We build small forging lines and fit one handling machine to each customer's press.
We want a three-axis swing arm manipulator that carries hot blanks from the heater to the die, a job now done by hand.

1. Volume: 60 a year. Works cost: at most US$7,000 each.
2. Blanks: round steel, 50 mm in diameter, standing upright, up to 3 kg, about 1,100 °C. Other diameters must be possible later by changing only what touches the blank.
3. Stations lie up to 1,300 mm from the swing axis, with the blank handled between 780 and 1,000 mm above the floor, lifting included, anywhere within 240° of swing.
4. From a station at 1,300 mm the arm must draw back at least 300 mm before it swings, to clear the press columns.
5. Cycle: 6 s from blank to blank, with stations 90° apart, 300 mm in and out, and 200 mm up and down at each.
6. The blank must return to the same place within ±0.5 mm at 1,300 mm.
7. Every site differs. Our fitters must set positions on site without changing hardware.
8. Supply: single-phase 220 V, at most 3.6 kW; shop air at 6 bar that can sag to 4.5 bar.
9. It stands on our four M16 floor anchors, 750 × 610 mm apart. Mass: at most 350 kg, for the fitters' hoist.
10. If power or air fails, neither the blank nor the arm may drop.
11. It must stop with the cell's gate, light curtain and press stop. The press may close only when the arm is back.
12. Surroundings: scale, sparks and oil mist, 5 to 40 °C. Guides and drives must be shut off from scale.

**Design reasoning**

The blank is light; the distance is what costs. Three kilograms at 1.3 m, turned and stopped twice in 6 s, sets the drives. Heat and scale set the rest.

A six-axis robot with this reach would do the job, but the blank stays upright throughout, so its three wrist axes would be paid for and never used. At US$7,000 I want swing, lift and reach only. Air cylinders on fixed stops would be cheaper still, but each new site would need its stops moved. So the three axes are servos, taught from a pendant, and only the tongs work by air.

**Getting in and out past the press columns**

The arm can stand ahead of the column or pass beside it. Ahead, a beam of about 1,040 mm would have its middle at least 550 mm from the swing axis. Beside the column, 120 mm off the axis, its middle lies at 198 mm and its tail balances part of its nose. I take the side. The bar slides 500 mm between its switches, which puts the jaws between 951 and 1,448 mm from the axis. From a station at 1,300 mm they draw back 351 mm. The lift has 300 mm between switches, so the fingers work from 733 to 1,033 mm above the floor.

For the reach, a 10 mm lead screw at 3,000 rpm gives 500 mm/s. Four strokes of 300 mm then take 2.8 s with 0.1 s ramps, and the cycle comes to 7.0 s. A toothed belt on a 30-tooth pulley of 5 mm pitch, behind a 5:1 gearbox, gives 1,500 mm/s and cuts those strokes to 1.2 s. With 2.0 s of lifting, 1.6 s of swinging and 0.6 s for the tongs, the cycle is 5.4 s. The belt it is.

Now the drives, with the sliding group estimated at 8.5 kg and the carriage and beam at 32.5 kg:

- Swing: I estimate 24 kg m² at full reach. Reaching 180°/s in 0.3 s takes 24 × 3.14 / 0.3 = 251 N m. A 4.8 N m motor through 81:1 gives 389 N m before losses, about 300 after. The rotor's own inertia comes on top and draws on the short 900 N m peak.
- Lift: 44 kg with the blank, rising at 5 m/s², needs 44 × 14.8 = 651 N. A 2.4 N m motor on a 10 mm lead gives about 1,300 N, and the rest turns the screw and rotor.
- Reach: 11.5 kg at 15 m/s² needs 173 N. The same size of motor gives 2.4 × 5 / 0.0239 = 502 N, about 450 after losses.

For ±0.5 mm at 1,300 mm the swing may have 2.6 arc-minutes of lost motion. An ordinary planetary gearbox with 5 would let the jaws wander 1.9 mm, so the swing gets a cycloidal reducer. Its own angular contact bearings also carry the column.

The guides have room to spare. Counting all 11.5 kg at the jaws gives 163 N m on the lift. Over blocks 115 mm apart, shared by two rails, that is 710 N a block against 26.5 kN. On the reach's single rail, the same weight 924 mm ahead of the slider's middle gives 104 N m, or 1,240 N a block over 84 mm, against 17.8 kN. A 900 N m swing stop loads them harder: 2,050 N a block on the lift and, at 54 m/s² on those 11.5 kg, 6,900 N on the reach. Both still fit. The bar is a 60 × 40 × 5 aluminium tube, free for 698 mm. Three kilograms at the jaws bend it 0.4 mm. I estimate about 1 mm of sag for the whole arm, much the same each time, so it is taught out.

The belt's peak pull of 1,300 N is more than I want on the gearbox's overhung shaft. A stub axle therefore lengthens that shaft into an outboard bearing, held in a yoke, which takes about two thirds of the pull. One of the yoke's two dowels sits in a slot, which leaves their distance free; with two round holes, some yokes would need fitting by hand.

**Keeping hold of a hot blank**

A 32 mm cylinder pushes a crosshead. Two links, close to dead centre, spread the tails of two levers and close the fingers. I estimate 155 N a finger at 4.5 bar. On 90° vees that makes 438 N over the four flanks, so teeth with a friction of 0.5 hold 219 N. The lift's hardest stop, estimated at 21 m/s², asks 3 × (9.8 + 21) = 92 N. In the hardest reach stop, estimated at 77 m/s², the blank pushes with 231 N; camming the vees open takes 310 N. When the swing stops, the blank pushes sideways on the linkage, so the crosshead runs on bronze keys that spare the piston rod.

The fingers are stainless steel with hardened teeth and hang on two screws each. Another diameter needs another pair and nothing more. A valve with two coils stays where it is when power fails, and a pilot-operated check valve traps the air when the supply fails.

The lift motor has a 3.2 N m spring brake; the arm needs 44 × 9.81 × 0.010 / 6.28 = 0.7 N m. That brake sits on the motor's side of a short belt, which lets the motor hang beside the screw behind the front cover. If the belt breaks, the arm falls up to 305 mm: 132 J, into a buffer good for 165 J. A brake on the screw would be better, but costs more. It must go in before release all the same, and grip as soon as the belt breaks. Two things have to be worked out: its place, since only 33 mm lie between the screw's pulley and the lid, and what tells it of the break, since the encoder too sits on the motor's side of the belt. How far the arm still sinks is to be tested.

**Sixty a year in a forge**

At this volume I avoid castings and press tools. The cabinet is a welded frame of 50 mm tube with 2 mm panels, and it doubles as the machine's base. The anchors take the swing's 900 N m peak at 466 N each. The reach's 1,300 N peak, up to 1.1 m above the floor, pulls two of them with 1,170 N each, even without counting the machine's weight, so it needs no ballast. The column is welded from plate. Its foot is then faced, and the rail seats and the screw's bore are cut from that face, because welding pulls too much to trust them earlier. The beam is a hollow aluminium section with its top milled for the rail, and the belt returns inside it. Servos, reducers, screw, rails, cylinder and switchgear are catalogue parts. The drawings must call for the edges of the top plate and covers to be deburred. That adds some bench time, but left as cut they would cut the fitters' hands.

Two flat bellows of coated glass cloth shut the column above and below the carriage. Sheet covers close over the beam, leaving a 28 mm slot for the slider's neck. A timed pump oils the rails and the nut.

A single 50 mm conduit, about 1.9 m long, hangs in a loop from cabinet to column, which spares slip rings. That it runs free through all 270° of swing is to be tested. One cable chain follows the lift and another the reach.

Assembly runs upward: cabinet and electrics, top plate with the swing drive, column, screw, carriage, then the beam with its drive already fitted. Tongs and bar come as a bench-tested unit. For service, the front cover lifts off without touching the conduit, and the near beam cover slides out at the rear.

**Against the brief**

- Payload, 3 kg: met on the drives and guides; grip to be tested hot. How hot the aluminium tong body and the cylinder's 150 °C seals get behind the blank has to be worked out, and a heat shield added if it is too much.
- Other diameters: met, by a pair of fingers.
- Stations: met on reach, 1,448 mm, and on height, 733 to 1,033 mm. The joint swings 270°; the conduit's run over it is to be tested.
- Draw-back: met, 351 mm.
- Cycle: 5.4 s calculated without settling; to be tested.
- Repeatability: to be tested, also with the bar warm. A rise of 31 K lengthens its free 698 mm by 0.5 mm, so its warming has to be worked out and, if need be, corrected in the controller.
- Setting on site: met, by teaching.
- Supply: the motors and the 24 V supply take 3.1 kW, which leaves 0.5 kW for losses; to be tested with all axes moving. A pressure switch reports air below 4.5 bar.
- Anchors: met, 750 × 610 mm with 18 mm holes for M16. Mass: about 290 kg estimated; to be weighed.
- Power or air failure: provided for by brake, valve and check valve; to be tested. Holding the arm when the lift belt breaks: missed, until the screw has its own brake.
- Cell stops: a two-channel safety relay brakes the drives, then drops their torque after 0.5 s. The press is released through two contacts in series, one of them the reach drive's own "arm drawn in". To be tested.
- Scale: missed on the reach, where the 28 mm slot lies open behind the bar when the arm is out, and only the blocks' steel scrapers keep scale off. Before release a steel band must close the slot ahead of the slider and behind it; its drag and wear are to be tested. Its way past the slider has to be worked out first: screws and an oil tube stand in the middle of the neck, and only 3 mm lie between the covers and the bar's seat. The lift is behind bellows, whose life is to be tested. The reach motor's cover is open below and needs a floor.
- 5 to 40 °C: the cabinet has a filtered fan; to be tested.
- Volume: suits the processes chosen.
- Cost: not costed; parts and hours must be priced against the US$7,000 before release. Three axes, catalogue drives and laser-cut, bent and welded steel serve it.

One more weak spot stays open. An emergency stop can put 900 N m on a reducer rated at 412, so its maker must confirm the short-time limit; if he can't, the swing drive's peak must come down or the reducer go up a size. The model still lacks the brake on the screw, the steel band for the slot and the floor under the reach motor.

design.py (build123d, millimetres) builds the pieces and their assembly, and ends with product, the parts list, where each made piece names the folder of its shop programs. Its other words: bodies: what moves as one, the first standing still; joins: how the copies of a body hold; joints: a tree, each at 0 in the pose drawn; stops: copies that meet at the end of a range; loops: pins that close a linkage; couples: gears, screws, belts and cables; cables: drawn only; order: each copy with the way it comes from, and how far; show: about six seconds of the product at work; stands: false if it is held, hung or bolted down; mounted: what a wall, door or bench holds; slings: cloth or cord fast to two bodies; yearly: how many are made in a year; spec: the ratings, loads, sizes and flows of such a product; drives: what moves each axis; tools: tool points with their payload; unit: two parts of one bought reducer or screw. Part 1 of 6:

FILE: design.py
"""Three-axis swing arm forging manipulator: swing, lift, reach and air tongs on a control cabinet."""

import math
from functools import cache

from build123d import *


# ---------------------------------------------------------------- standards
PITCH = {3: 0.5, 4: 0.7, 5: 0.8, 6: 1, 8: 1.25, 10: 1.5, 12: 1}  # ISO metric; M12 x 1 for the sensors
CLEAR = {3: 3.4, 4: 4.5, 5: 5.5, 6: 6.6, 8: 9, 10: 11}  # ISO 273 medium
SEAT = {5: (10, 5.5), 6: (11, 6.5), 8: (15, 9), 10: (18, 11)}  # counterbores for ISO 4762
CAP_HEAD = {3: (5.5, 2.5), 4: (7, 3), 5: (8.5, 4), 6: (10, 5), 8: (13, 6), 10: (16, 8)}  # head, key
NYLOC = {4: (7, 3.2, 5), 5: (8, 4.7, 6.2)}  # ISO 10511: flats, hexagon, height
BUTTON_KEY = {3: 2, 4: 2.5, 5: 3, 6: 4}
HEX_HEAD = {8: (13, 5.3)}  # ISO 4017: flats, height
SINK = 2.24  # ISO 10642 head, in diameters
LEAD_IN = 0.5
SHEET, THIN, BRACKET_T = 2, 1.5, 3  # the inside bend radius is one thickness
FIT = 0.04  # comes off a spigot
DOWEL_SLOT = (7, 5 + FIT)  # length and width, for the second of two 5 mm dowels

# ---------------------------------------------------------------- axes
SWING_POSE = 20
SWING_LIMIT, SWING_OVERRUN = 135, 2
LIFT_TRAVEL = 155  # each way to the buffers; 300 in all between the limit switches
REACH_OUT, REACH_IN = 480, 30  # to the buffers; 500 in all between the limit switches
TONG_STROKE = 9.5  # opens the jaws' tips to 62

# ---------------------------------------------------------------- cabinet, in its own frame
CAB_L, CAB_W, SKIRT_Z, DECK_Z, DECK_T = 850, 570, 45, 520, 12
FRAME_L, FRAME_W, TUBE = 810, 530, 50
TUBE_WALL, TOP_WALL = 3, 8
FOOT_W, FOOT_T, FOOT_IN, FOOT_OUT = 60, 15, 120, 23
ANCHOR_X, ANCHOR_Y, ANCHOR_D = 375, 305, 18  # M16 floor anchors
RAIL_X, RAIL_Y = (FRAME_L - TUBE) / 2, (FRAME_W - TUBE) / 2
FRAME_TOP = DECK_Z - DECK_T
POST_Z, POST_L = FOOT_T + TUBE, FRAME_TOP - FOOT_T - 2 * TUBE
CROSS_X, PAN_Z, VENT_D = 200, 58, 4.5
DECK_PITCH, DECK_END_Y = 165, 145
DECK_BOLTS = [(k * DECK_PITCH, s * RAIL_Y) for s in (-1, 1) for k in range(-2, 3)] + [(s * RAIL_X, t * DECK_END_Y) for s in (-1, 1) for t in (-1, 1)]
PANEL_H, PANEL_Z = FRAME_TOP - SKIRT_Z, (FRAME_TOP + SKIRT_Z) / 2
PANEL_RIM, PANEL_RETURN, SEAM = (CAB_W - FRAME_W) / 2, 32, 0.5
END_PANEL_W = CAB_W - 2 * PANEL_RETURN
OPENING_W, OPENING_H, DOOR_Z, DOOR_GAP = 580, 338, 277, 2
REBATE, REBATE_LAP, SEAL_GAP, DOOR_SEAL, SEAL_IN = 12, 15, 4, (9, 5.5), 2.5  # the door squeezes its seal by a good quarter
LIP_W, LIP_FLAT, LIP_LEG, LIP_ANGLE = 400, 25, 22, 25
SILL_Z, REBATE_BACK = DOOR_Z - OPENING_H / 2 + REBATE, 2 * SHEET + SEAL_GAP
LIP_Z = SILL_Z + (REBATE_BACK - SHEET) / math.tan(math.radians(LIP_ANGLE))
HANDLE_X, HANDLE_Z, HANDLE, HANDLE_CUP, HANDLE_BOLTS = 188, 354, (126, 78), (98, 56, 14), (112, 64)
LOCK_Z, LOCK_D, LOCK_FLAT, LOCK_L, LOCK_CAM = 407, 19, 16, 16, 40
OUTLET_AT = (160, 370)  # the filtered air outlet, on the rear panel
CATCH_X, CATCH, CATCH_EAR, CATCH_BOLTS, CATCH_BOLT_IN = 248, (46, 13, 24), 3, 35, 18  # magnets hold the door's upper corners on the seal
CATCH_TOP = OPENING_H / 2 - REBATE - 2.5 * SHEET
PENDANT_GLAND, LEAD_COIL = (-100, -40), (165, 9, 4)  # outer radius, pitch and turns of the pendant's spare lead
GLAND_D, CONDUIT_D, CONDUIT_THREAD, CONDUIT_BORE = 20, 50, 50, 42
# Places on the service panel, as (y, z)
FAN_AT, ISOLATOR_AT, ELBOW_AT, REGULATOR_AT, AIR_AT = (135, 200), (-160, 400), (-10, 330), (-150, 260), (-70, 231)
GLANDS_AT = [(-170, 120), (-110, 120)]
CABINET_STOP_AT, CABINET_STOP_D, CABINET_STOP_NECK, CABINET_STOP_DEEP = (110, 400), 22, 13, 47  # IEC 60947-5-1 button, in the sector that the tongs never enter
FAN, FAN_T, FAN_BOLTS, FAN_HOLE, FILTER, FILTER_T = 120, 38, 105, 114, 150, 10
ISOLATOR_BOLTS, REGULATOR_BOLTS = 36, 34
GROMMET_HOLE, GROMMET_BORE, AIR_WAYS = 22, 16, ((0, 8), (6, 3))
BIG_GROMMET_HOLE, BIG_GROMMET_BORE = 44, 36
SMALL_GROMMET_HOLE, SMALL_GROMMET_BORE = 12, 8

# ---------------------------------------------------------------- electrics, as (x, z) from the middle of their plate
PLATE_W, PLATE_H, PLATE_T, STRAP_X, STRAP_Y, STRAP, PLATE_BOLT_Z = 540, 300, 4, 258, 223, (40, 8), 135
PLATE_Y = STRAP_Y - PLATE_T
DRIVE_BOLTS, EAR_T = 158, 4
SMALL_DRIVE, LARGE_DRIVE = (50, 150), (75, 170)  # width, depth
REACH_DRIVE_AT, LIFT_DRIVE_AT, SWING_DRIVE_AT, RESISTOR_AT = (-215, 55), (-145, 55), (130, 55), (215, 55)
RESISTOR = (40, 22)
CONTROLLER_AT, CONTROLLER, CONTROLLER_BOLTS = (-15, 20), (150, 90, 42), 162
FILTER_AT, MAINS_FILTER, FILTER_BOLTS = (-15, 112), (86, 50, 40), 100
DIN_AT, DIN_L, DIN_BOLTS = (-68, -95), 360, 320  # EN 60715 top-hat rail 35 x 7.5
DIN_W, DIN_H, DIN_HAT, DIN_BARB = 35, 7.5, 27, 0.5
EARTH_AT, DOOR_EARTH_AT, PAN_EARTH_AT, COLUMN_EARTH_Z = (250, -38), (240, 160), (160, 130), 680  # the last three in their own frames
STUD_L, STUD_FLANGE, LUG_T = 12, (6.5, 1), 1  # ISO 13918 PT M5
DIN_UNITS = {"Power supply": (-203, 70, 90, 55), "Safety relay": (-141.5, 45, 99, 105), "Contactor": (-93.5, 45, 77, 86), "Breaker": (-50, 36, 82, 72), "Terminal row": (38, 132, 100, 66)}  # x, width, height, depth
TERMINAL_BLOCKS, TERMINAL_PITCH, TERMINAL_LEVELS = 22, 5.2, (29.5, 37.5, 45.5)
BOARD_AT, BOARD, BOARD_BOLTS, BOARD_RISE = (178, -92), (120, 80, 1.6), (110, 70), 8
BOARD_TERMINALS = {"supply": (-36, 34), "inputs": (30, 34), "loads": (-34, -34), "interlock": (22, -34)}

# ---------------------------------------------------------------- swing
SERVO_130 = dict(frame=130, length=175, flange=12, pilot=110, rise=5, circle=145, screw=8, shaft=22, reach=55, key=6)  # 130 mm servo flange
SERVO_80 = dict(frame=80, length=140, flange=8, pilot=70, rise=3, circle=90, screw=6, shaft=19, reach=35, key=6)  # 80 mm servo flange
SERVO_80_BRAKE = dict(SERVO_80, length=180)
RV_D, RV_PILOT, RV_CIRCLE, RV_BOLTS, RV_FLANGE, RV_SPIGOT, RV_H, RV_RATIO = 190, 160, 175, 16, 24, 11.5, 50, 81  # size 40 cycloidal reducer
RV_OUT_D, RV_OUT_PILOT, RV_OUT_CIRCLE, RV_OUT_BOLTS, RV_INPUT_D = 140, 60, 110, 8, 35
ADAPTER_D, ADAPTER_T, ADAPTER_BODY, ADAPTER_DROP, ADAPTER_CIRCLE, ADAPTER_BOLTS = 250, 15, 200, 25, 226, 8
ADAPTER_RECESS, SEAL_D, SEAL_T, SEAL_Z, ADAPTER_PASSAGE = 13, 52, 7, -7, 42
GREASE_IN, GREASE_OUT = (0, -72), (0, 12)  # under the reducer on the door's side, and on its top behind the column
SEAL_PRESS, SEALING_RING = 0.2, (6.2, 10, 1)  # DIN 7603 ring
RV_Z, SWING_MOTOR_Z = DECK_Z + ADAPTER_T, DECK_Z - ADAPTER_DROP
INPUT_RISE, INPUT_L, PINION_L, HUB_SCREW_Z = 10, 50, 17, 26
TABLE_D, TABLE_T, TABLE_Z, TABLE_STOCK = 356, 20, RV_Z + RV_H, 25
DOG_R, DOG, DOG_BOLTS, DOWEL_DEPTH = 145, (30, 50, 55), 30, 9
SWING_STOP, SWING_STOP_X, SWING_STOP_BOLT_X, SWING_STOP_PITCH = (40, 50), 147, 154, 28
STOP_MITRE = 180 - SWING_LIMIT - SWING_OVERRUN
STOP, STOP_BOLTS, STOP_AXIS = (40, 40, 50), 20, 33
# The buffers take an axis at full speed and load: swing 120 J, lift 132 J in a free fall, reach 19 J
BUFFER, SMALL_BUFFER = (43, 38, 8, 12), (22, 19, 6, 9)  # diameter, height, stud, its length
GUARD_R, GUARD_TOP, GUARD_FLANGE = 185, 597, 23
GUARD_SEAM, GUARD_GAP = 0.1, 8.5  # half angles between the drum's halves: at the far end and at the sensor
GUARD_ARC = 180 - GUARD_SEAM - GUARD_GAP
GUARD_Z = DECK_Z + BRACKET_T
NOSE_X, NOSE_W = -241, 66  # the home sensor's box
GUARD_BOLT_R = GUARD_R + 12
GUARD_BOLTS = [(GUARD_BOLT_R * math.cos(math.radians(a)), GUARD_BOLT_R * math.sin(math.radians(a))) for a in range(30, 360, 60)]
NOSE_BOLTS = [(NOSE_X - 12, 0), (NOSE_X + 19, NOSE_W / 2 + 12), (NOSE_X + 19, -NOSE_W / 2 - 12)]
HOME_X, HOME_Z, HOME_FOOT, HOME_W, HOME_BOLTS = -188, 560, 48, 34, [(-218, -11), (-218, 11)]
GUARD_LID_BOLT_X, HOME_TOP_W = -230, 12
HOME_LEAD_X, HOME_RETURN, SMALL_GLAND = -225, (110, 190), 8  # the lead runs round behind the guard, under the column's sweep
SENSOR_D, SENSOR_L, SENSOR_NOSE = 12, 45, 28  # M12 x 1; the nose is ahead of the lock nut

# ---------------------------------------------------------------- column
COL_W, COL_Z, COL_TOP = 300, TABLE_Z + TABLE_T, 1272
COVER_Y, WEB_Y, BACK_Y, STEP_Y, STEP_Z = -192, -92, 5, 15, 1200
SLOPE_Z, SLOPE_Y = 1172, -164
SIDE_T, WEB_T, END_T, HEAD_Z = 8, 10, 15, 1184
FOOT_STOCK, COL_GAP = 18, 1  # the column stands on its faced foot alone
INNER_W, WEB_Z = COL_W - 2 * SIDE_T, COL_Z + END_T
WEB_H, LIFT_Z, HEAD_TOP = HEAD_Z - WEB_Z, (HEAD_Z + WEB_Z) / 2, HEAD_Z + END_T
FOOT_FRONT = COVER_Y + 2 * SHEET
COLUMN_BOLTS = [(s * 76, y) for s in (-1, 1) for y in (-130, -58, -14)]
COLUMN_DOWELS = [(s * 104, -112) for s in (-1, 1)]
RIM_Z, RIM_LAP, DRAIN_AT = (COL_Z + 5, WEB_Z + 10), 2, (-8, WEB_Z + 5)  # the oil tray in the column's foot
POST_D, COVER_BOLT_X, COVER_BOLT_Z = 14, 131, (650, 872, 1100)
LID_BOLT_Y = (-70, -10)
RAIL_25 = dict(width=23, height=22, waist=16.6, hole=7, seat=(11, 9), top=40, gap=5.5, block=(84, 58, 48), bolts=(35, 35), screw=6, deep=8)  # size 25 profile rail
RAIL_20 = dict(width=20, height=17.5, waist=14.6, hole=6, seat=(9.5, 8.5), top=30, gap=4.6, block=(77.5, 50.5, 44), bolts=(36, 32), screw=5, deep=6)  # size 20 profile rail
RAIL_PITCH, OIL_PORT, SIDE_PORT = 60, 31, (-32, 14)  # the oil ports: in a lift block's end, and in the side of a reach block's end cap
OIL_ELBOW_AXIS, OIL_ELBOW_MOUTH, OIL_ELBOW_H = 4.5, 8, 8
LIFT_RAIL_X, LIFT_RAIL_L, LIFT_RAIL_HOLES, LIFT_BLOCK_Z = 110, 540, 9, 57.5
RIB_W, RIB_H, RIB_SHOULDER, RIB_RUN_OUT = 30, 52, 3, 12  # the ribs stop short of foot and head, for the cutter
RIB_Y = WEB_Y + WEB_T + RIB_H
SCREW_Y, SCREW_D, SCREW_LEAD, JOURNAL, SCREW_END = -35, 25, 10, 20, 15  # 25 x 10 ball screw
SCREW_TOP, SCREW_BOTTOM, JOURNAL_L, SCREW_END_L, TAIL_L = 1165, 641, 42, 30, 16
JOURNAL_THREAD_L, SEAT_PRESS = 15, 0.01  # bearing seats are k5
NUT_D, NUT_L, NUT_FLANGE, NUT_FLAT, NUT_T, NUT_CIRCLE, NUT_Z, NUT_PORT_ANGLE = 40, 85, 62, 48, 12, 51, 872, 157.5  # DIN 69051 nut
NUT_BOLTS = [(NUT_CIRCLE / 2 * math.cos(math.radians(a)), NUT_CIRCLE / 2 * math.sin(math.radians(a))) for a in (0, 45, 135, 180, 225, 315)]
BEARING_7204, BEARING_6004, BEARING_6001 = (20, 47, 14), (20, 42, 12), (12, 28, 8)
HOUSING_D, HOUSING_BODY, HOUSING_T, HOUSING_LIP, HOUSING_CIRCLE, CAP_T, CAP_GAP = 80, 56, 7, 5, 67, 5, 0.3
HOUSING_BORE, CAP_BORE, RING_RELIEF = SCREW_D + 1, 34, (41, 1)  # narrow gaps keep grit off the bearings' seals
HOUSING_SEAT = (84, 1)  # faced with the bore, after welding
HOUSING_Z = HEAD_TOP - HOUSING_SEAT[1]
STEADY_D, STEADY_BOSS, STEADY_T, STEADY_H, STEADY_CIRCLE, STEADY_LIP, STEADY_FLOAT = 76, 52, 8, 22, 64, 36, 1.5
HEAD_SLOT, HEAD_ARM, HEAD_WINDOW, HEAD_FRONT = 28, 150, 88, -176
BELT_PITCH, TEETH, BELT_BACK, BELT_LAND, BELT_TOOTH = 5, 30, 1.13, 0.57, (2, 2.8, 1.8)  # HTD 5M; tooth depth, root, tip
PITCH_R = TEETH * BELT_PITCH / (2 * math.pi)
PULLEY_FLANGE, PULLEY_RIM, PULLEY_HUB, SET_SCREW_OFF = 51, 1.5, 33, 4
LIFT_BELT_W, LIFT_BELT_TEETH, LIFT_HUB_L, LIFT_PULLEY_Z = 15, 71, 8, 1209
LIFT_CENTRES = (LIFT_BELT_TEETH - TEETH) * BELT_PITCH / 2
MOTOR_Y = SCREW_Y - LIFT_CENTRES
MOTOR_PLATE, MOTOR_PLATE_BOLTS, TENSION = (140, 80, 8), (118, 48), 6
NUT_BLOCK_W, NUT_BLOCK_H, NUT_BLOCK_FRONT, NUT_BLOCK_BOLTS, OIL_X, NUT_OIL_X = 140, 50, -62, (112, 26), -78, -55
LIFT_STOP_X, LIFT_SENSOR_X, SENSOR_LAP = 60, -56, 3
LIFT_ENDS = (NUT_Z - LIFT_TRAVEL, NUT_Z + NUT_BLOCK_H + LIFT_TRAVEL)
LIFT_STOP_Z = (LIFT_ENDS[0] - BUFFER[1] - STOP[1] / 2, LIFT_ENDS[1] + BUFFER[1] + STOP[1] / 2)
LIFT_SENSOR_Z = (LIFT_ENDS[0] + SENSOR_LAP, LIFT_ENDS[1] - SENSOR_LAP)
CONDUIT_AT, SERVICE_AT, CHAIN_FEED_AT = (-146, 728), (-128, 790), (-128, 930)  # (y, z) on the right cheek
LIGHT_AT, LIGHT_D, LIGHT_FOOT, LIGHT_STUD, LIGHT_BASE, LIGHT_TIER, LIGHT_RING = (55, -127), 54, 62, 16, (90, 154), 42, 4
PUMP_AT, PUMP_LID, PUMP_HEAD, PUMP_HEAD_X, PUMP_TANK, PUMP_BOLTS, PUMP_BOLT_Z = (-44, 1133), (128, 100, 14), (74, 88, 80), -12, (110, 88, 98), 112, 27
PUMP_TANK_Y, PUMP_TANK_TAPER, PUMP_TANK_BOLTS = -52, 10, (110, 44)
DISTRIBUTOR_AT, DISTRIBUTOR, DISTRIBUTOR_PITCH, DISTRIBUTOR_BOLTS = (89, 941), (24, 110, 20), 17, 68
DISTRIBUTOR_BANJO, OUTLETS_USED, OUTLET_PLUG = 14, (0, 3, 4), (8, 6)  # on the right side, from below; M8 x 1 plugs shut the others
PENDANT_AT, PENDANT_T, PENDANT_GAP, SCREEN = (3, 728), 45, 13, (152, 88)
PENDANT_OUTLINE = [(-128, -52), (-100, -83), (-72, -83), (-60, -77), (60, -77), (72, -83), (100, -83), (128, -55), (128, 50), (124, 88), (16, 88), (0, 74), (-42, 74), (-56, 84), (-102, 84), (-128, 52)]
LEFT_KEYPAD = [(-121, -48), (-110, -62), (-90, -42), (-90, 44), (-108, 66), (-121, 50)]
RIGHT_KEYPAD = [(90, -44), (108, -64), (121, -50), (121, 44), (110, 54), (90, 36)]
PENDANT_BUTTONS = {"Key switch": (32, 73), "Start button": (63, 73), "Stop button": (103, 70)}
PENDANT_GRIP_Y, PENDANT_ENABLE = (-36, -10, 16), (-92, 20, 70, 8)  # the enabling switch lies under the left hand's fingers
TUBE_TIE_AT, TUBE_TIE_WAY, LEAD_TIE_AT = (285, -150, 806), (-4, 3, -6), (-149, -233, 594)
HANGER_W, HANGER_TAB_W, HANGER_BOLT_Z = 60, 36, (-45, 15)

# ---------------------------------------------------------------- carriage and beam
CARRIAGE_Y, CARRIAGE_W, CARRIAGE_T, CARRIAGE_LOW, CARRIAGE_HIGH = RIB_Y + RAIL_25["top"], 270, 20, 802, 1015
CARRIAGE_FACE = CARRIAGE_Y + CARRIAGE_T
BELLOWS_L, BELLOWS_Y, BELLOWS_FOLDS, BELLOWS_PLY = CARRIAGE_LOW - COL_Z, (9, 29), 12, 1.2  # two alike shut the column above and below the carriage
BELLOWS_BOLTS, BELLOWS_BOLT_Y, BELLOWS_BOLT_IN, BELLOWS_LUG = (-80, 0, 80), 38, 7, (20, 14)
SHELF_Z, SHELF_W = CARRIAGE_HIGH + BELLOWS_L, 252  # the lid's shelf
EDGE_Z, EDGE_GAP, EDGE_Y, EDGE_PITCH = (RIM_Z[1] + SEAM, STEP_Z - SEAM), 1, 28, 260  # the bellows' guides
OIL_JUNCTION_Z, OIL_JUNCTION, OIL_JUNCTION_BOLTS, OIL_OUTLETS, OIL_OUT, OIL_WAY = 960, (40, 32, 24), 24, 18, 18, 10
ARM_Y, BEAM_W, BEAM_H, BEAM_Z, BEAM_FRONT, BEAM_REAR = 120, 100, 45, 816, -678, 362
BEAM_WALLS = (6, 14, 12)  # side, floor, top
RAIL_SHOULDER = (5, 2)  # width and height; it stays when the beam's top is milled flat
BEAM_TOP = BEAM_Z + BEAM_H
SADDLE_X, SADDLE_T, SADDLE_DROP, SADDLE_RISE, SADDLE_BACK, SADDLE_BOLT_Z, SADDLE_DOWEL_Z, BEAM_BOLT_Y = (-50, 110), 25, 30, 59, 26, (16, 44), -2, 25
COVER_LIP_Z, COVER_STEP_Z, COVER_TOP, COVER_BULGE, COVER_SLOT, COVER_REAR = 843, 862, 903, 10, 28, 376
COVER_SLOT_END = 92
FAR_BOLTS, COVER_BOLT_HEIGHT = [*(-628 + 192 * k for k in range(5)), 318], 853
NEAR_BOLTS = [*FAR_BOLTS[:3], 190, FAR_BOLTS[-1]]  # none stands behind the carriage
CAP_TAB, CAP_TAB_H, CAP_BOLT_IN, CAP_BOLT_Z = 26, 44, 14, (5, 27)
REACH_RAIL_V, REACH_RAIL_X, REACH_RAIL_L, REACH_RAIL_HOLES, REACH_BLOCK_X = -18, -270, 690, 12, 42  # v is across the arm from its middle
BELT_V, REACH_BELT_W, IDLER_X, DRIVE_X, REACH_HUB_L = 26, 25, -650, 225, 14
SLIDER_X, SLIDER_L, SLIDER_T, SLIDER_V = -44, 186, 8, (-44, 50)
SLIDER_LUG, SLIDER_STOCK, SLIDER_OIL_AT = (10, 11), 20, (80, 7.5)
SLIDER_TAIL_V, SLIDER_SINK, SEAT_DOWELS, BELT_CLAMP_X = 4, 1.2, 146, 77
BELT_CLAMP, BELT_CLAMP_BOLTS = (60, 43, 10), (40, 35)
SLIDER_Z = BEAM_TOP + RAIL_20["top"]
PULLEY_Z = SLIDER_Z - BELT_BACK - PITCH_R
IDLER_WINDOW, DRIVE_WINDOW, HUB_NOTCH = (-690, -621, -14), (62, -14), (38, 14)
IDLER_BLOCK_X, IDLER_BLOCK_L, IDLER_BOLT_V, IDLER_BOLTS, IDLER_FACE_V, AXLE_COLLAR = -655, 38, -36, 22, 9, 2
IDLER_DOWEL_V = -24
AXLE_SPIGOT, AXLE_D, AXLE_PRESS, CLIP_12 = (14, 15), 17, 0.05, (11.5, 1)  # DIN 471 groove
AXLE_SLIP = 0.01  # the standing axle's bearing seat is g6
REACH_STOP, REACH_STOP_BOLTS, REACH_BUFFER_Z, REACH_BUFFER_V = (25, 44, 39), 28, 888, -20
REACH_STOP_X = SLIDER_X + SLIDER_L / 2 + REACH_IN + SMALL_BUFFER[1] + REACH_STOP[0] / 2
FLAT_SENSOR, FLAT_SENSOR_BOLTS = (36, 18, 17), 11
REACH_SENSOR_X = [BELT_CLAMP_X + s * (BELT_CLAMP[0] / 2 + travel - SENSOR_LAP) for s, travel in ((-1, REACH_OUT), (1, REACH_IN))]
GEARBOX = dict(d=80, length=100, pilot=60, circle=70, shaft=20, reach=40, ratio=5)  # size 80 planetary gearbox
GEAR_PLATE_W, GEAR_PLATE_T, GEAR_PLATE_TOP, GEAR_PLATE_BOLTS, GEAR_PLATE_BOLT_Z = 116, 10, 910, 96, (821, 855)
GEAR_PLATE_SLOT, GEAR_PLATE_BORE, GEAR_PLATE_RECESS, GEAR_PLATE_SEAT, GEAR_EARTH_AT = 5, 40, 3.5, (11, 4), (-49, 7)
YOKE_LEG_X, YOKE_LEG_W, YOKE_LEG_Z, YOKE_BOLT_Z, YOKE_DOWEL_Z, YOKE_BOSS, YOKE_T = 36, 14, (-4, 19), 12.5, 2, 54, 15  # from the pulley's axis
STUB_COLLAR, STUB_END, CLIP_20 = (26, 2), 3, (19, 1.2)  # DIN 471 groove
TENSIONER, TENSIONER_X, TENSIONER_BOLTS, JACK_L, JACK_NOTCH = (16, 25, 10), 153, 15, 25, (10, 17)
TENSIONER_Z = BEAM_Z + TENSIONER[1] / 2
CABLE_CLAMP, CABLE_CLAMP_X, CABLE_CLAMP_BOLTS, CABLE_PITCH, CABLE_WAYS, CABLE_DROP = (114, 16, 16), 252, 102, 10, 9, 6
GEARBOX_Y = ARM_Y + BEAM_W / 2 + GEAR_PLATE_T
MOTOR_COVER_L, MOTOR_COVER_BOLT_Z = 262, (846, 892)
CHAIN_W, CHAIN_H, CHAIN_BORE, CHAIN_END, CHAIN_BOLTS, CHAIN_TAB = 54, 37, (38, 25), 36, 22, 22  # 25 x 38 cable chain
REACH_CHAIN, LIFT_CHAIN = dict(r=100, bend=7, fixed=1, moving=6), dict(r=70, bend=5, fixed=2, moving=2)  # radius; links in the bend and in each run
REACH_CHAIN_X, REACH_CHAIN_Y, LIFT_CHAIN_Y, LIFT_CHAIN_Z = -228, 210, -14, 1195
REACH_CHAIN_Z = BEAM_Z + SHEET + CHAIN_H / 2 + REACH_CHAIN["r"]
LIFT_CHAIN_X = COL_W / 2 + CHAIN_H / 2 + LIFT_CHAIN["r"]
TRAY_X, TRAY_W, TRAY_H, TRAY_BOLTS, TRAY_BOLT_Z = (-500, -120), 72, 25, (-470, -310, -135), 833
HOOD_X, HOOD_Y, HOOD_Z, HOOD_TOP, HOOD_SLANT = (205, 370), -60, 914, 1072, ((256, 914), (360, 966))
HOOD_BACK_T, HOOD_TONGUE, HOOD_BOLTS = 6, (56, 1000), [(72, 940), (72, 980), (110, 960)]
HOOD_OIL_AT, HOOD_OIL_Y, HOOD_LEAD_AT = (16, 1016), 20, (353, 1040)  # the oil lines pass behind the lift chain
VALVE_AT, VALVE, VALVE_BOLTS = (276, 992), (132, 27, 18), 20
JUNCTION, JUNCTION_BOLTS, JUNCTION_PLUG, COLUMN_JUNCTION_AT, HOOD_JUNCTION_AT = (130, 54, 20), 118, 30, (-45, 850), (272, 1040)
JUNCTION_PORTS = [(-36, 0), *((x, y) for y in (14, -14) for x in (-6, 20, 46))]  # one M23 and six M12 sockets
COVER_LEAD_AT = (100, 876)
GUIDE_X, GUIDE_TOP, GUIDE_BOLT_X, GUIDE_BOLT_Z, GUIDE_RIB_X, GUIDE_RIB = (262, 332), 1250, 316, (1082, 1097), 288, (16, 5)

# ---------------------------------------------------------------- slider, bar and tongs
BAR_W, BAR_H, BAR_R, BAR_Z, BAR_FRONT, BAR_L = 60, 40, 4.5, 914, -835, 860
BAR_WALL = 5  # of a stock extruded tube
SEAT_W, SEAT_Z, SEAT_TONGUE, SEAT_GAP, BAR_PLAY, BAR_CAP_T, SEAT_BOLTS, BAR_CAP_BOLTS = 84, 906, 24, 2, 0.25, 14, 42, (62, 72)
BAR_CAP_TOP = BAR_Z + BAR_H + BAR_CAP_T
ARM_BRACKET_X, ARM_BRACKET_V, ARM_BRACKET_BOLTS = (-15, 78), (5, 52, 120), [(-5, 20), (15, 20)]
TUBE_HOLE_AT, TUBE_HOLE, TUBE_BORE = (-742, 933), 17, 14
MOUNT_X, MOUNT_T = (-856, -711), 8
MOUNT_BOLTS, MOUNT_DOWELS = [(x, v) for x in (-772, -724) for v in (-14, 14)], (-796, -756)
INSERT, INSERT_X, KEY_HOLE = (96, 44, 5), -756, 11
TONG_X, TONG_Z, TONG_W, TONG_H, TONG_NOSE, TONG_BACK, TONG_WALL = -832, 883, 72, 46, 18, 54, 6
TONG_BOLTS = [(x, v) for x in (-10, 20) for v in (-13, 13)]
LEVER_H, TONG_PLAY, PIVOT_V, PIVOT_D, BUSH_D, LEVER_OIL_HOLE = 20, 0.4, 27, 8, 12, (2.5, 5)
TONG_SET_Z, TONG_CHEEK = (TONG_H + LEVER_H + TONG_PLAY) / 4, (TONG_H - LEVER_H - TONG_PLAY) / 2
PIVOT_HEAD, PIVOT_SEAT, PIVOT_RELIEF, PIVOT_L, PIVOT_PLAY = (11, 3), (11.5, 3.2), (7.5, 1), 42, 0.02
TAIL, LINK_L, LINK_W, LINK_T, LINK_PLAY, PIN_D, CROSS_V = (30, 3), 19.1, 10, 6, 0.2, 5, 11
PIN_PRESS, LINK_BORE = 0.03, 5.1  # oversize dowel pins
CROSS_X_PIN = TAIL[0] + math.sqrt(LINK_L ** 2 - (PIVOT_V + TAIL[1] - CROSS_V) ** 2)
CROSSHEAD, CROSS_WEB, FORK_X, CROSS_GROOVE = (16, 34), 10, 21, 3.5
KEY_X, KEY_W, KEY_RISE, KEY_FLANGE_X, KEY_FLANGE, KEY_PLAY, KEY_BOLTS = (16, 48), 10, 3.3, (-12, 50), (14, 3), 0.4, (-5, 8)  # the crosshead's guides
CROSS_REAR = TONG_BACK - TONG_WALL - TONG_STROKE
FINGER_BOLTS, FINGER_ROOT = (-37, -23), (-12, -2, 9)  # the root's faces: finger, joint, lever
LEVER_OUTLINE = [(-45, 9), (-45, FINGER_ROOT[1]), (-14, FINGER_ROOT[1]), (-7, -9), (7, -9), (TAIL[0] + 6, -3), (TAIL[0] + 6, 9)]
JAW_X, JAW_FACE, VEE, VEE_ROOT = -136, -14.5, 20.5, 14  # depth to the apex of a 90 degree vee, and its root's radius
TOOTH_PITCH, TOOTH_DEPTH, TOOTH_ROOT, TOOTH_GROOVES = 3.3, 0.7, 2, 6  # round-rooted grooves along the vee leave the teeth between them
FINGER_OUTLINE = [(-16, FINGER_ROOT[1]), (-45.5, FINGER_ROOT[1]), (-45.5, 9), (-52, 16), (-82, 16), (-100, 12), (-148, 12), (-161, -2), (-161, JAW_FACE), (JAW_X - VEE, JAW_FACE), (JAW_X, JAW_FACE + VEE),
                  (JAW_X + VEE, JAW_FACE), (-110, JAW_FACE), (-96, 2), (-62, 2), (-50, FINGER_ROOT[0]), (-16, FINGER_ROOT[0])]
CYLINDER, CYLINDER_L, CYLINDER_BOLTS, CYLINDER_PORTS, ROD_D, CYLINDER_STROKE = 45, 35, 34, (8, 26), 12, 10  # compact cylinder, 32 bore
CYLINDER_SEAT, CYLINDER_REBATE = (9, 5.5), (3, 1.5)
AIR_MOUTH, AIR_PILOT_H = (11, 9), 24  # the fittings' tube mouth, along and up, and their pilot port

# ---------------------------------------------------------------- ways, places and features
UP, DOWN, FRONT, REAR, LEFT, RIGHT = (0, 0, 1), (0, 0, -1), (0, -1, 0), (0, 1, 0), (-1, 0, 0), (1, 0, 0)
ACROSS = {UP: RIGHT, DOWN: RIGHT, FRONT: RIGHT, REAR: LEFT, RIGHT: REAR, LEFT: FRONT}
ON, UNDER = (Align.CENTER, Align.CENTER, Align.MIN), (Align.CENTER, Align.CENTER, Align.MAX)
CAB = Rot(0, 0, SWING_POSE)
BOTH = (-1, 1)
FACES = ((-1, DOWN), (1, UP))


def at(x, y, z, way=UP, turn=0):
    """A place whose z points along way; on a wall its y points up."""
    return Location(Plane((x, y, z), x_dir=ACROSS[way], z_dir=way)) * Rot(0, 0, turn)


def circle(d, count, start=0):
    return [(d / 2 * math.cos(math.radians(start + 360 * k / count)), d / 2 * math.sin(math.radians(start + 360 * k / count))) for k in range(count)]


def corners(a, b):
    return [(s * a / 2, t * b / 2) for s in BOTH for t in BOTH]


def row(pitch, count):
    return [pitch * (k - (count - 1) / 2) for k in range(count)]


def turned(profile):
    """The solid that a closed outline of (radius, z) sweeps about z."""
    return Solid.revolve(Face(Wire.make_polygon([(r, 0, z) for r, z in profile])), 360, Axis.Z)


def drill_point(d, depth):
    return [(d / 2, -depth), (0, -depth - d / 2 / math.tan(math.radians(59)))]


class Drilled(BasePartObject):
    """A hole down from each place, with a counterbore (diameter, depth) or a 90 degree mouth."""

    def __init__(self, d, depth, blind=False, seat=None, mouth=0):
        top = [(seat[0] / 2, 0), (seat[0] / 2, -seat[1]), (d / 2, -seat[1])] if seat else [(mouth / 2, 0), (d / 2, (d - mouth) / 2)] if mouth else [(d / 2, 0)]
        super().__init__(turned([(0, 0), *top, *(drill_point(d, depth) if blind else [(d / 2, -depth), (0, -depth)])]), mode=Mode.SUBTRACT)


class Reamed(Drilled):
    """An H7 hole for a pin or bush, with its lead-in."""

    def __init__(self, d, depth, blind=False):
        super().__init__(d, depth, blind, mouth=d + 2 * LEAD_IN)


class Slotted(BasePartObject):
    """A slot along x, down from each place, with a lead-in on both edges."""

    def __init__(self, width, depth, length):
        half = [(width / 2 + LEAD_IN, 0), (width / 2, -LEAD_IN), (width / 2, -depth)]
        section = Face(Wire.make_polygon([(-length / 2, y, z) for y, z in half + [(-y, z) for y, z in half[::-1]]]))
        super().__init__(Solid.extrude(section, (length, 0, 0)), mode=Mode.SUBTRACT)


class Tapped(BasePartObject):
    """A thread down from each place; a blind one is drilled three pitches deeper."""

    def __init__(self, d, depth, blind=False):
        core = round(d - PITCH[d], 1)
        end = [(core / 2, -depth), *drill_point(core, depth + 3 * PITCH[d])] if blind else [(0, -depth)]
        super().__init__(turned([(0, 0), (d / 2, 0), (d / 2, -depth), *end]), mode=Mode.SUBTRACT)


class Block(BasePartObject):
    """A box between two values each of x, y and z."""

    def __init__(self, x, y, z, mode=Mode.ADD):
        super().__init__(Solid.make_box(*(abs(b - a) for a, b in (x, y, z)), Plane((min(x), min(y), min(z)))), mode=mode)


def strip(points, t):
    """The section of a bent sheet: its metal lies left of the line through the points."""
    outer = [Vector(*p) for p in points]
    ways = [(b - a).normalized() for a, b in zip(outer, outer[1:])]
    lefts = [Vector(-w.Y, w.X) for w in ways]
    inner = [outer[0] + lefts[0] * t, *(p + (a + b) * (t / (1 + a.dot(b))) for p, a, b in zip(outer[1:], lefts, lefts[1:])), outer[-1] + lefts[-1] * t]
    with BuildSketch() as section:
        Polygon(*outer, *inner[::-1], align=None)
        for p, q, a, b in zip(outer[1:], inner[1:], ways, ways[1:]):
            wide, tight = (p, q) if a.cross(b).Z > 0 else (q, p)
            fillet(section.vertices().sort_by_distance(wide)[0], 2 * t)
            fillet(section.vertices().sort_by_distance(tight)[0], t)
    return section.sketch


def outline(points, radius=0):
    """A flat face inside the points, which may run either way round."""
    area = sum(a[0] * b[1] - a[1] * b[0] for a, b in zip(points, [*points[1:], points[0]]))
    with BuildSketch() as face:
        Polygon(*(points if area > 0 else points[::-1]), align=None)
        if radius:
            fillet(face.vertices(), radius)
    return face.sketch


def dowel_slot(depth):
    """The room of a slot along x, with its lead-in. It holds the second dowel sideways, and leaves the dowels' distance free."""
    with BuildPart() as slot:
        with BuildSketch(-Plane.XY):
            SlotOverall(*DOWEL_SLOT)
        extrude(amount=depth)
        with BuildSketch(-Plane.XY):
            SlotOverall(*(side + 2 * LEAD_IN for side in DOWEL_SLOT))
        extrude(amount=LEAD_IN, taper=45)
    return slot.part


def chain_pitch(chain):
    return 2 * chain["r"] * math.sin(math.pi / 2 / chain["bend"])


def chain_end(chain, run):
    """The middle of an end link, from the centre of the bend."""
    return chain[run] * chain_pitch(chain) + CHAIN_END / 2


# The swing's buffers face the dog; they and their stop are placed on the deck
SWING_BUFFERS = [Rot(0, 0, s * STOP_MITRE) * at(DOG_R, -s * (DOG[1] / 2 + BUFFER[1]), STOP_AXIS, way) for s, way in ((-1, FRONT), (1, REAR))]
SWING_STOP_PLACE = at(SWING_STOP_X, 0, 0, turn=90)
SWING_STOP_BOLTS = [(SWING_STOP_BOLT_X, y) for y in row(SWING_STOP_PITCH, 4)]
LIFT_STOPS = [at(LIFT_STOP_X, WEB_Y + WEB_T, z, REAR, turn) for z, turn in zip(LIFT_STOP_Z, (0, 180))]
DRIVE_PLACES = (REACH_DRIVE_AT, LIFT_DRIVE_AT, SWING_DRIVE_AT, RESISTOR_AT)
UNIT_BOLTS = [(x, z + s * DRIVE_BOLTS / 2) for x, z in DRIVE_PLACES for s in BOTH] + [(x + s * span / 2, z) for (x, z), span in ((CONTROLLER_AT, CONTROLLER_BOLTS), (FILTER_AT, FILTER_BOLTS)) for s in BOTH]
RAIL_BOLTS = [(DIN_AT[0] + s * DIN_BOLTS / 2, DIN_AT[1]) for s in BOTH]
BOARD_POSTS = [(BOARD_AT[0] + x, BOARD_AT[1] + z) for x, z in corners(*BOARD_BOLTS)]
LIFT_BLOCKS = corners(2 * LIFT_RAIL_X, 2 * LIFT_BLOCK_Z)
LIFT_BLOCK_BOLTS = [(x + a, z + b) for x, z in LIFT_BLOCKS for a, b in corners(*RAIL_25["bolts"])]
LIFT_OIL_PORTS = [(x, LIFT_Z + z + RAIL_25["block"][0] / 2) for x, z in LIFT_BLOCKS]
OIL_WAYS = [(x, z + OIL_ELBOW_AXIS) for x, z in (*LIFT_OIL_PORTS, (NUT_OIL_X, LIFT_OIL_PORTS[-1][1]))]  # through the carriage plate, to the four blocks and the nut
BELLOWS = [Pos(0, 0, COL_Z), at(0, 0, SHELF_Z, DOWN, 180)]
BELLOWS_FEET = [(x, BELLOWS_BOLT_Y) for x in BELLOWS_BOLTS]
BELLOWS_HEADS = [end * at(x, CARRIAGE_FACE, BELLOWS_L + BELLOWS_BOLT_IN, REAR) for end in BELLOWS for x in BELLOWS_BOLTS]
EDGE_MIDDLE, EDGE_BOLT_X = sum(EDGE_Z) / 2, (COL_W - SIDE_T) / 2
DISTRIBUTOR_OUTLETS = [at(s * DISTRIBUTOR[0] / 2, y, DISTRIBUTOR[2] / 2, way) for s, way in ((1, RIGHT), (-1, LEFT)) for y in row(DISTRIBUTOR_PITCH, 6)]
PLUGGED_OUTLETS = [*(place for k, place in enumerate(DISTRIBUTOR_OUTLETS) if k not in OUTLETS_USED), at(0, -DISTRIBUTOR[1] / 2, DISTRIBUTOR[2] / 2, FRONT)]
REACH_BLOCK_BOLTS = [(s * REACH_BLOCK_X + a, REACH_RAIL_V + b) for s in BOTH for a, b in corners(*RAIL_20["bolts"])]
BAR_CAP_HOLES = [(x, s * BAR_CAP_BOLTS[1] / 2) for x in row(BAR_CAP_BOLTS[0], 3) for s in BOTH]
COVER_POSTS = [(s * COVER_BOLT_X, z) for s in BOTH for z in COVER_BOLT_Z]
LIFT_CHAIN_BOLT_Z = LIFT_CHAIN_Z - chain_end(LIFT_CHAIN, "fixed") - (CHAIN_END + CHAIN_TAB) / 2
REACH_CHAIN_ENDS = [REACH_CHAIN_X + chain_end(REACH_CHAIN, run) for run in ("fixed", "moving")]
ARM_BRACKET_TOP = REACH_CHAIN_Z + REACH_CHAIN["r"] - CHAIN_H / 2
GUIDE_Y = LIFT_CHAIN_Y - CHAIN_W / 2 - SHEET
TONG_CHEEKS = [at(0, 0, s * TONG_H / 2, way) for s, way in FACES]


# ================================================================ made pieces: cabinet
def square_tube(length, wall, mitred=False):
    """Frame tube along x; a mitred one is longest on its -y side."""
    with BuildPart() as tube:
        with BuildSketch(Plane.YZ):
            RectangleRounded(TUBE, TUBE, wall + 2)
            RectangleRounded(TUBE - 2 * wall, TUBE - 2 * wall, 2, mode=Mode.SUBTRACT)
        extrude(amount=length / 2, both=True)
        if mitred:
            ends = [(-length / 2, -TUBE / 2), (length / 2, -TUBE / 2), (length / 2 - TUBE, TUBE / 2), (TUBE - length / 2, TUBE / 2)]
            extrude(outline(ends), amount=TUBE, both=True, mode=Mode.INTERSECT)
    return tube.part


def vented_tube(length, mitred=False):
    with BuildPart() as tube:
        add(square_tube(length, TUBE_WALL, mitred))
        with Locations(at(0, 0, -TUBE / 2, DOWN)):
            Drilled(VENT_D, TUBE_WALL)
    return tube.part


def deck_tube(length, holes):
    with BuildPart() as tube:
        add(square_tube(length, TOP_WALL, mitred=True))
        with Locations(*[(x, 0, TUBE / 2) for x in holes]):
            Tapped(8, TOP_WALL)
    return tube.part


@cache
def make_base_rail():
    return vented_tube(FRAME_L, mitred=True)


@cache
def make_base_end_rail():
    return square_tube(FRAME_W, TUBE_WALL, mitred=True)


@cache
def make_top_rail():
    return deck_tube(FRAME_L, row(DECK_PITCH, 5))


@cache
def make_top_end_rail():
    return deck_tube(FRAME_W, (-DECK_END_Y, DECK_END_Y))


@cache
def make_cross_rail():
    return vented_tube(FRAME_W - 2 * TUBE)


@cache
def make_post():
    return vented_tube(POST_L)


@cache
def make_foot():
    with BuildPart() as foot:
        Block((-FOOT_W / 2, FOOT_W / 2), (-FOOT_IN, FOOT_OUT), (0, FOOT_T))
        fillet(foot.edges().filter_by(Axis.Z).group_by(Axis.Y)[-1], 10)
        Hole(ANCHOR_D / 2)
    return foot.part


@cache
def make_strap():
    with BuildPart() as strap:
        Box(STRAP[0], POST_L, STRAP[1], align=UNDER)
        with Locations(*[(0, DOOR_Z - POST_Z - POST_L / 2 + s * PLATE_BOLT_Z) for s in BOTH]):
            Tapped(6, STRAP[1])
    return strap.part


def make_floor_pan():
    with BuildPart() as pan:
        Box(FRAME_L - 2 * TUBE, FRAME_W - 2 * TUBE, SHEET, align=ON)
        with Locations(PENDANT_GLAND):
            Hole((GLAND_D + 0.5) / 2)
    return pan.part


def panel(width, returns):
    """A cabinet wall with its face on z = 0 and its rims folded inward, to -z."""
    relief = 2 * SHEET + SEAM
    with BuildPart() as wall:
        rims = strip([(PANEL_H / 2, -PANEL_RIM), (PANEL_H / 2, 0), (-PANEL_H / 2, 0), (-PANEL_H / 2, -PANEL_RIM)], SHEET)
        extrude(Plane.YZ * rims, amount=width / 2 - (relief if returns else 0), both=True)
        if returns:
            ends = strip([(width / 2, -PANEL_RETURN), (width / 2, 0), (-width / 2, 0), (-width / 2, -PANEL_RETURN)], SHEET)
            extrude(Plane.XZ * ends, amount=PANEL_H / 2 - relief, both=True)
    return wall.part


def make_front_panel():
    with BuildPart() as wall:
        add(panel(CAB_L, True))
        with BuildSketch():
            with Locations((0, DOOR_Z - PANEL_Z)):
                RectangleRounded(OPENING_W, OPENING_H, 3)
        extrude(amount=-SHEET, mode=Mode.SUBTRACT)
    return wall.part

def make_rear_panel():
    with BuildPart() as wall:
        add(panel(CAB_L, True))
        with Locations((OUTLET_AT[0], OUTLET_AT[1] - PANEL_Z)):
            Drilled(FAN_HOLE, SHEET)
            with GridLocations(FAN_BOLTS, FAN_BOLTS, 2, 2):
                Drilled(CLEAR[4], SHEET)
    return wall.part


def make_end_panel():
    return panel(END_PANEL_W, False)


def make_service_panel():
    with BuildPart() as wall:
        add(panel(END_PANEL_W, False))
        with Locations((0, -PANEL_Z)):
            for places, d in (([FAN_AT], FAN_HOLE), ([ISOLATOR_AT], 12.5), ([ELBOW_AT], CONDUIT_THREAD + 0.5), (GLANDS_AT, GLAND_D + 0.5), ([AIR_AT], GROMMET_HOLE),
                              ([CABINET_STOP_AT], CABINET_STOP_D + 0.3)):
                with Locations(*places):
                    Drilled(d, SHEET)
            with Locations(FAN_AT):
                with GridLocations(FAN_BOLTS, FAN_BOLTS, 2, 2):
                    Drilled(CLEAR[4], SHEET)
            with Locations(ISOLATOR_AT):
                with GridLocations(ISOLATOR_BOLTS, 0, 2, 1):
                    Drilled(CLEAR[4], SHEET)
            with Locations(REGULATOR_AT):
                with GridLocations(REGULATOR_BOLTS, 0, 2, 1):
                    Drilled(CLEAR[4], SHEET)
    return wall.part


def door_frame(outside, inside):
    """A closed frame; both its edges are measured outward from the door's opening."""
    with BuildSketch() as frame:
        RectangleRounded(OPENING_W + 2 * outside, OPENING_H + 2 * outside, 3)
        RectangleRounded(OPENING_W + 2 * inside, OPENING_H + 2 * inside, 3, mode=Mode.SUBTRACT)
    return frame.sketch


def make_rebate_spacer():
    """It sets the rebate back by the thickness of the squeezed seal."""
    with BuildPart() as spacer:
        extrude(door_frame(REBATE_LAP, 0), amount=-SEAL_GAP)
    return spacer.part


def make_door_rebate():
    with BuildPart() as rebate:
        extrude(door_frame(REBATE_LAP - SEAL_GAP, -REBATE), amount=-SHEET)
        tab = strip([(OPENING_H / 2 - REBATE, 0), (CATCH_TOP, 0), (CATCH_TOP, SEAL_GAP - CATCH[2] - 2)], SHEET)  # carries a catch
        for s in BOTH:
            extrude(Plane.YZ.offset(s * CATCH_X) * tab, amount=CATCH[0] / 2 + 2, both=True)
        with Locations(*[at(s * CATCH_X + x, CATCH_TOP, SEAL_GAP - CATCH_BOLT_IN, FRONT) for s in BOTH for x in row(CATCH_BOLTS, 2)]):
            Drilled(CLEAR[4], SHEET)
    return rebate.part


def make_door():
    with BuildPart() as door:
        with BuildSketch():
            RectangleRounded(OPENING_W - 2 * DOOR_GAP, OPENING_H - 2 * DOOR_GAP, 2)
            with Locations(*[(s * HANDLE_X, HANDLE_Z - DOOR_Z) for s in BOTH]):
                RectangleRounded(HANDLE_CUP[0] + 1, HANDLE_CUP[1] + 1, 4, mode=Mode.SUBTRACT)
        extrude(amount=-SHEET)
        with BuildSketch():
            with Locations((0, LOCK_Z - DOOR_Z)):
                Circle(LOCK_D / 2 + 0.2)
                Rectangle(LOCK_FLAT + 0.4, 2 * LOCK_D, mode=Mode.INTERSECT)
        extrude(amount=-SHEET, mode=Mode.SUBTRACT)
        with Locations(*[(s * HANDLE_X, HANDLE_Z - DOOR_Z) for s in BOTH]):
            with GridLocations(*HANDLE_BOLTS, 2, 2):
                Drilled(CLEAR[4], SHEET)
    return door.part


def make_door_lip():
    """It hooks over the rebate's sill, and the door's weight wedges the door onto its seal."""
    tip = (-LIP_LEG * math.cos(math.radians(LIP_ANGLE)), -LIP_LEG * math.sin(math.radians(LIP_ANGLE)))
    with BuildPart() as lip:
        extrude(Plane.YZ * strip([(LIP_FLAT, 0), (0, 0), tip], SHEET), amount=LIP_W / 2, both=True)
    return lip.part


def make_electrical_plate():
    with BuildPart() as plate:
        with BuildSketch():
            RectangleRounded(PLATE_W, PLATE_H, 5)
        extrude(amount=-PLATE_T)
        with GridLocations(2 * STRAP_X, 2 * PLATE_BOLT_Z, 2, 2):
            Drilled(CLEAR[6], PLATE_T)
        with Locations(*UNIT_BOLTS, *RAIL_BOLTS):
            Tapped(4, PLATE_T)
        with Locations(*BOARD_POSTS):
            Tapped(3, PLATE_T)
    return plate.part


def make_relay_board():
    with BuildPart() as board:
        Box(*BOARD, align=ON)
        with GridLocations(*BOARD_BOLTS, 2, 2):
            Hole(1.6)
    return board.part


def make_top_plate():
    with BuildPart() as plate:
        with BuildSketch():
            RectangleRounded(CAB_L, CAB_W, 2)
        extrude(amount=-DECK_T)
        Drilled(ADAPTER_BODY + 1, DECK_T)
        with Locations(*DECK_BOLTS):
            Drilled(CLEAR[8], DECK_T)
        with Locations(*SWING_STOP_BOLTS):
            Drilled(CLEAR[10], DECK_T)
        with Locations(*circle(ADAPTER_CIRCLE, ADAPTER_BOLTS, 22.5)):
            Tapped(10, DECK_T)
        with Locations(*GUARD_BOLTS, *NOSE_BOLTS, *HOME_BOLTS):
            Tapped(5, DECK_T)
        with Locations(HOME_RETURN):
            Tapped(SMALL_GLAND, DECK_T)
    return plate.part


# ================================================================ made pieces: swing
def make_swing_adapter():
    c, floor, pocket = LEAD_IN, ADAPTER_T - ADAPTER_RECESS, SERVO_130["rise"] + 1 - ADAPTER_DROP
    body, motor = ADAPTER_BODY / 2, SERVO_130["pilot"] / 2
    with BuildPart() as adapter:
        add(turned([(motor + c, -ADAPTER_DROP), (body - 1, -ADAPTER_DROP), (body, 1 - ADAPTER_DROP), (body, 0), (ADAPTER_D / 2 - c, 0), (ADAPTER_D / 2, c),
                    (ADAPTER_D / 2, ADAPTER_T - c), (ADAPTER_D / 2 - c, ADAPTER_T), (RV_PILOT / 2 + 1, ADAPTER_T), (RV_PILOT / 2, ADAPTER_T - 1), (RV_PILOT / 2, floor),
                    (SEAL_D / 2 + 1, floor), (SEAL_D / 2, floor - 1), (SEAL_D / 2, SEAL_Z), (ADAPTER_PASSAGE / 2, SEAL_Z), (ADAPTER_PASSAGE / 2, pocket), (motor, pocket), (motor, c - ADAPTER_DROP)]))
        with Locations((0, 0, ADAPTER_T)):
            with PolarLocations(ADAPTER_CIRCLE / 2, ADAPTER_BOLTS, 22.5):
                Drilled(CLEAR[10], ADAPTER_T)
            with PolarLocations(RV_CIRCLE / 2, RV_BOLTS, 11.25):
                Tapped(8, 18, blind=True)
        with Locations(at(0, 0, -ADAPTER_DROP, DOWN)):
            with PolarLocations(SERVO_130["circle"] / 2, 4, 45):
                Tapped(8, 16, blind=True)
        with Locations(at(*GREASE_IN, -ADAPTER_DROP, DOWN)):  # the grease rises from here through the reducer, to the outlet on its top
            Tapped(6, 10)
            Drilled(5, ADAPTER_DROP + floor)
    return adapter.part


def make_turntable():
    """Both sides are faced: one lies on the reducer, the other carries the column."""
    with BuildPart() as table:
        Cylinder(TABLE_D / 2, TABLE_T, align=ON)
        with Locations(at(0, 0, 0, DOWN)):
            Reamed(RV_OUT_PILOT, TABLE_T)
        with Locations(at(-DOG_R, 0, 0, DOWN)):
            Reamed(8, DOWEL_DEPTH, blind=True)
        with Locations((0, 0, TABLE_T)):
            with Locations(*circle(RV_OUT_CIRCLE, RV_OUT_BOLTS, 22.5), *[(-DOG_R, y) for y in row(DOG_BOLTS, 2)]):
                Drilled(CLEAR[10], TABLE_T, seat=SEAT[10])
            with Locations(*COLUMN_BOLTS):
                Tapped(10, TABLE_T)
            with Locations(*COLUMN_DOWELS):
                Reamed(8, END_T + 1, blind=True)
            with Locations(*BELLOWS_FEET):
                Tapped(4, 10, blind=True)
    return table.part


def make_swing_dog():
    """The dowel keeps it in place as the home sensor's target."""
    with BuildPart() as dog:
        Box(*DOG, align=UNDER)
        Reamed(8, DOWEL_DEPTH, blind=True)
        with GridLocations(0, DOG_BOLTS, 1, 2):
            Tapped(10, 19, blind=True)
    return dog.part


def make_swing_stop():
    """One bar takes the blow from either side; its mitred ends carry the buffers."""
    (width, height), slope, seat = SWING_STOP, math.tan(math.radians(STOP_MITRE)), SWING_BUFFERS[1].position
    half = seat.Y + (SWING_STOP_X - seat.X) * slope
    long, short = half + slope * width / 2, half - slope * width / 2
    with BuildPart() as stop:
        extrude(outline([(-long, -width / 2), (long, -width / 2), (short, width / 2), (-short, width / 2)]), amount=height)
        with Locations(SWING_STOP_PLACE.inverse()):
            with Locations(*[at(x, y, 0, DOWN) for x, y in SWING_STOP_BOLTS]):
                Tapped(10, 20, blind=True)
            with Locations(*SWING_BUFFERS):
                Tapped(BUFFER[2], BUFFER[3] + 2, blind=True)
    return stop.part


@cache
def make_stop_block():
    with BuildPart() as block:
        Box(*STOP, align=ON)
        with Locations(*[at(s * STOP_BOLTS / 2, 0, 0, DOWN) for s in BOTH]):
            Tapped(8, 17, blind=True)
        with Locations(at(0, STOP[1] / 2, STOP_AXIS, REAR)):
            Tapped(BUFFER[2], BUFFER[3] + 2, blind=True)
    return block.part


def make_sensor_bracket():
    """Its top arm takes the screw of the sensor box's lid, and is narrow so that a key reaches the foot."""
    top = GUARD_TOP - SHEET - DECK_Z
    with BuildPart() as bracket:
        extrude(Plane.XZ * strip([(-HOME_FOOT, 0), (0, 0), (0, top), (-HOME_FOOT, top)], BRACKET_T), amount=HOME_W / 2, both=True)
        for s in BOTH:
            Block((-HOME_FOOT, 0), (s * HOME_TOP_W / 2, s * HOME_W), (HOME_Z - DECK_Z + HOME_W / 2, top), mode=Mode.SUBTRACT)
        with Locations(*[(x - HOME_X, y, BRACKET_T) for x, y in HOME_BOLTS]):
            Drilled(CLEAR[5], BRACKET_T)
        with Locations(at(0, 0, HOME_Z - DECK_Z, RIGHT)):
            Tapped(SENSOR_D, BRACKET_T)
        with Locations((GUARD_LID_BOLT_X - HOME_X, 0, top)):
            Tapped(4, BRACKET_T)
    return bracket.part


@cache
def make_guard_flange():
    """The guard is in two halves, which lift off with the column in place."""
    with BuildPart() as flange:
        with BuildSketch():
            Circle(GUARD_R + GUARD_FLANGE)
            Circle(GUARD_R - SHEET, mode=Mode.SUBTRACT)
            with Locations((0, SEAM / 2)):
                Rectangle(CAB_L, CAB_W, align=(Align.CENTER, Align.MIN), mode=Mode.INTERSECT)
            Rectangle(CAB_L, NOSE_W - 2 * SHEET, align=(Align.MAX, Align.CENTER), mode=Mode.SUBTRACT)
        extrude(amount=BRACKET_T)
        with Locations(*GUARD_BOLTS[:3]):
            Hole(CLEAR[5] / 2)
    return flange.part


def make_nose_flange():
    with BuildPart() as flange:
        with BuildSketch():
            for grow, mode in ((GUARD_FLANGE, Mode.ADD), (-SHEET, Mode.SUBTRACT)):
                with Locations((NOSE_X - grow, 0)):
                    RectangleRounded(-NOSE_X / 2, NOSE_W + 2 * grow, max(grow / 2, SHEET), align=(Align.MIN, Align.CENTER), mode=mode)
            Circle(GUARD_R + GUARD_FLANGE + SEAM, mode=Mode.SUBTRACT)
        extrude(amount=BRACKET_T)
        with Locations(*NOSE_BOLTS):
            Hole(CLEAR[5] / 2)
    return flange.part


@cache
def make_guard_drum():
    with BuildPart() as drum:
        with BuildSketch(Plane.XZ):
            with Locations((GUARD_R, 0)):
                Rectangle(SHEET, GUARD_TOP - GUARD_Z, align=(Align.MAX, Align.MIN))
        revolve(axis=Axis.Z, revolution_arc=GUARD_ARC)
    return drum.part


def make_guard_nose():
    leg = -NOSE_X - SEAM - math.sqrt(GUARD_R ** 2 - (NOSE_W / 2 - SHEET) ** 2)
    with BuildPart() as nose:
        extrude(strip([(leg, NOSE_W / 2), (0, NOSE_W / 2), (0, -NOSE_W / 2), (leg, -NOSE_W / 2)], SHEET), amount=GUARD_TOP - SHEET - GUARD_Z)
        with Locations(at(HOME_LEAD_X - NOSE_X, NOSE_W / 2, HOME_Z - GUARD_Z, REAR)):
            Drilled(SMALL_GROMMET_HOLE, SHEET)
    return nose.part


def make_guard_lid():
    with BuildPart() as lid:
        with BuildSketch():
            RectangleRounded(-NOSE_X / 2, NOSE_W, 2 * SHEET, align=(Align.MIN, Align.CENTER))
            with Locations((-NOSE_X, 0)):
                Circle(GUARD_R + SEAM, mode=Mode.SUBTRACT)
        extrude(amount=-SHEET)
        with Locations((GUARD_LID_BOLT_X - NOSE_X, 0)):
            Drilled(CLEAR[4], SHEET)
    return lid.part


# ================================================================ made pieces: column
def make_column_foot():
    """Its underside and dowel holes are cut after welding, and are the datum for the rails' seats and the screw's bore."""
    with BuildPart() as foot:
        Block((-INNER_W / 2, INNER_W / 2), (FOOT_FRONT, BACK_Y), (0, END_T))
        with Locations((0, 0, END_T)):
            with Locations(*COLUMN_BOLTS):
                Drilled(CLEAR[10], END_T)
            with Locations(*[(x, SCREW_Y + y) for x, y in circle(STEADY_CIRCLE, 4, 45)]):
                Tapped(6, END_T)
        with Locations(*[at(x, y, 0, DOWN) for x, y in COLUMN_DOWELS]):
            Reamed(8, END_T)
    return foot.part
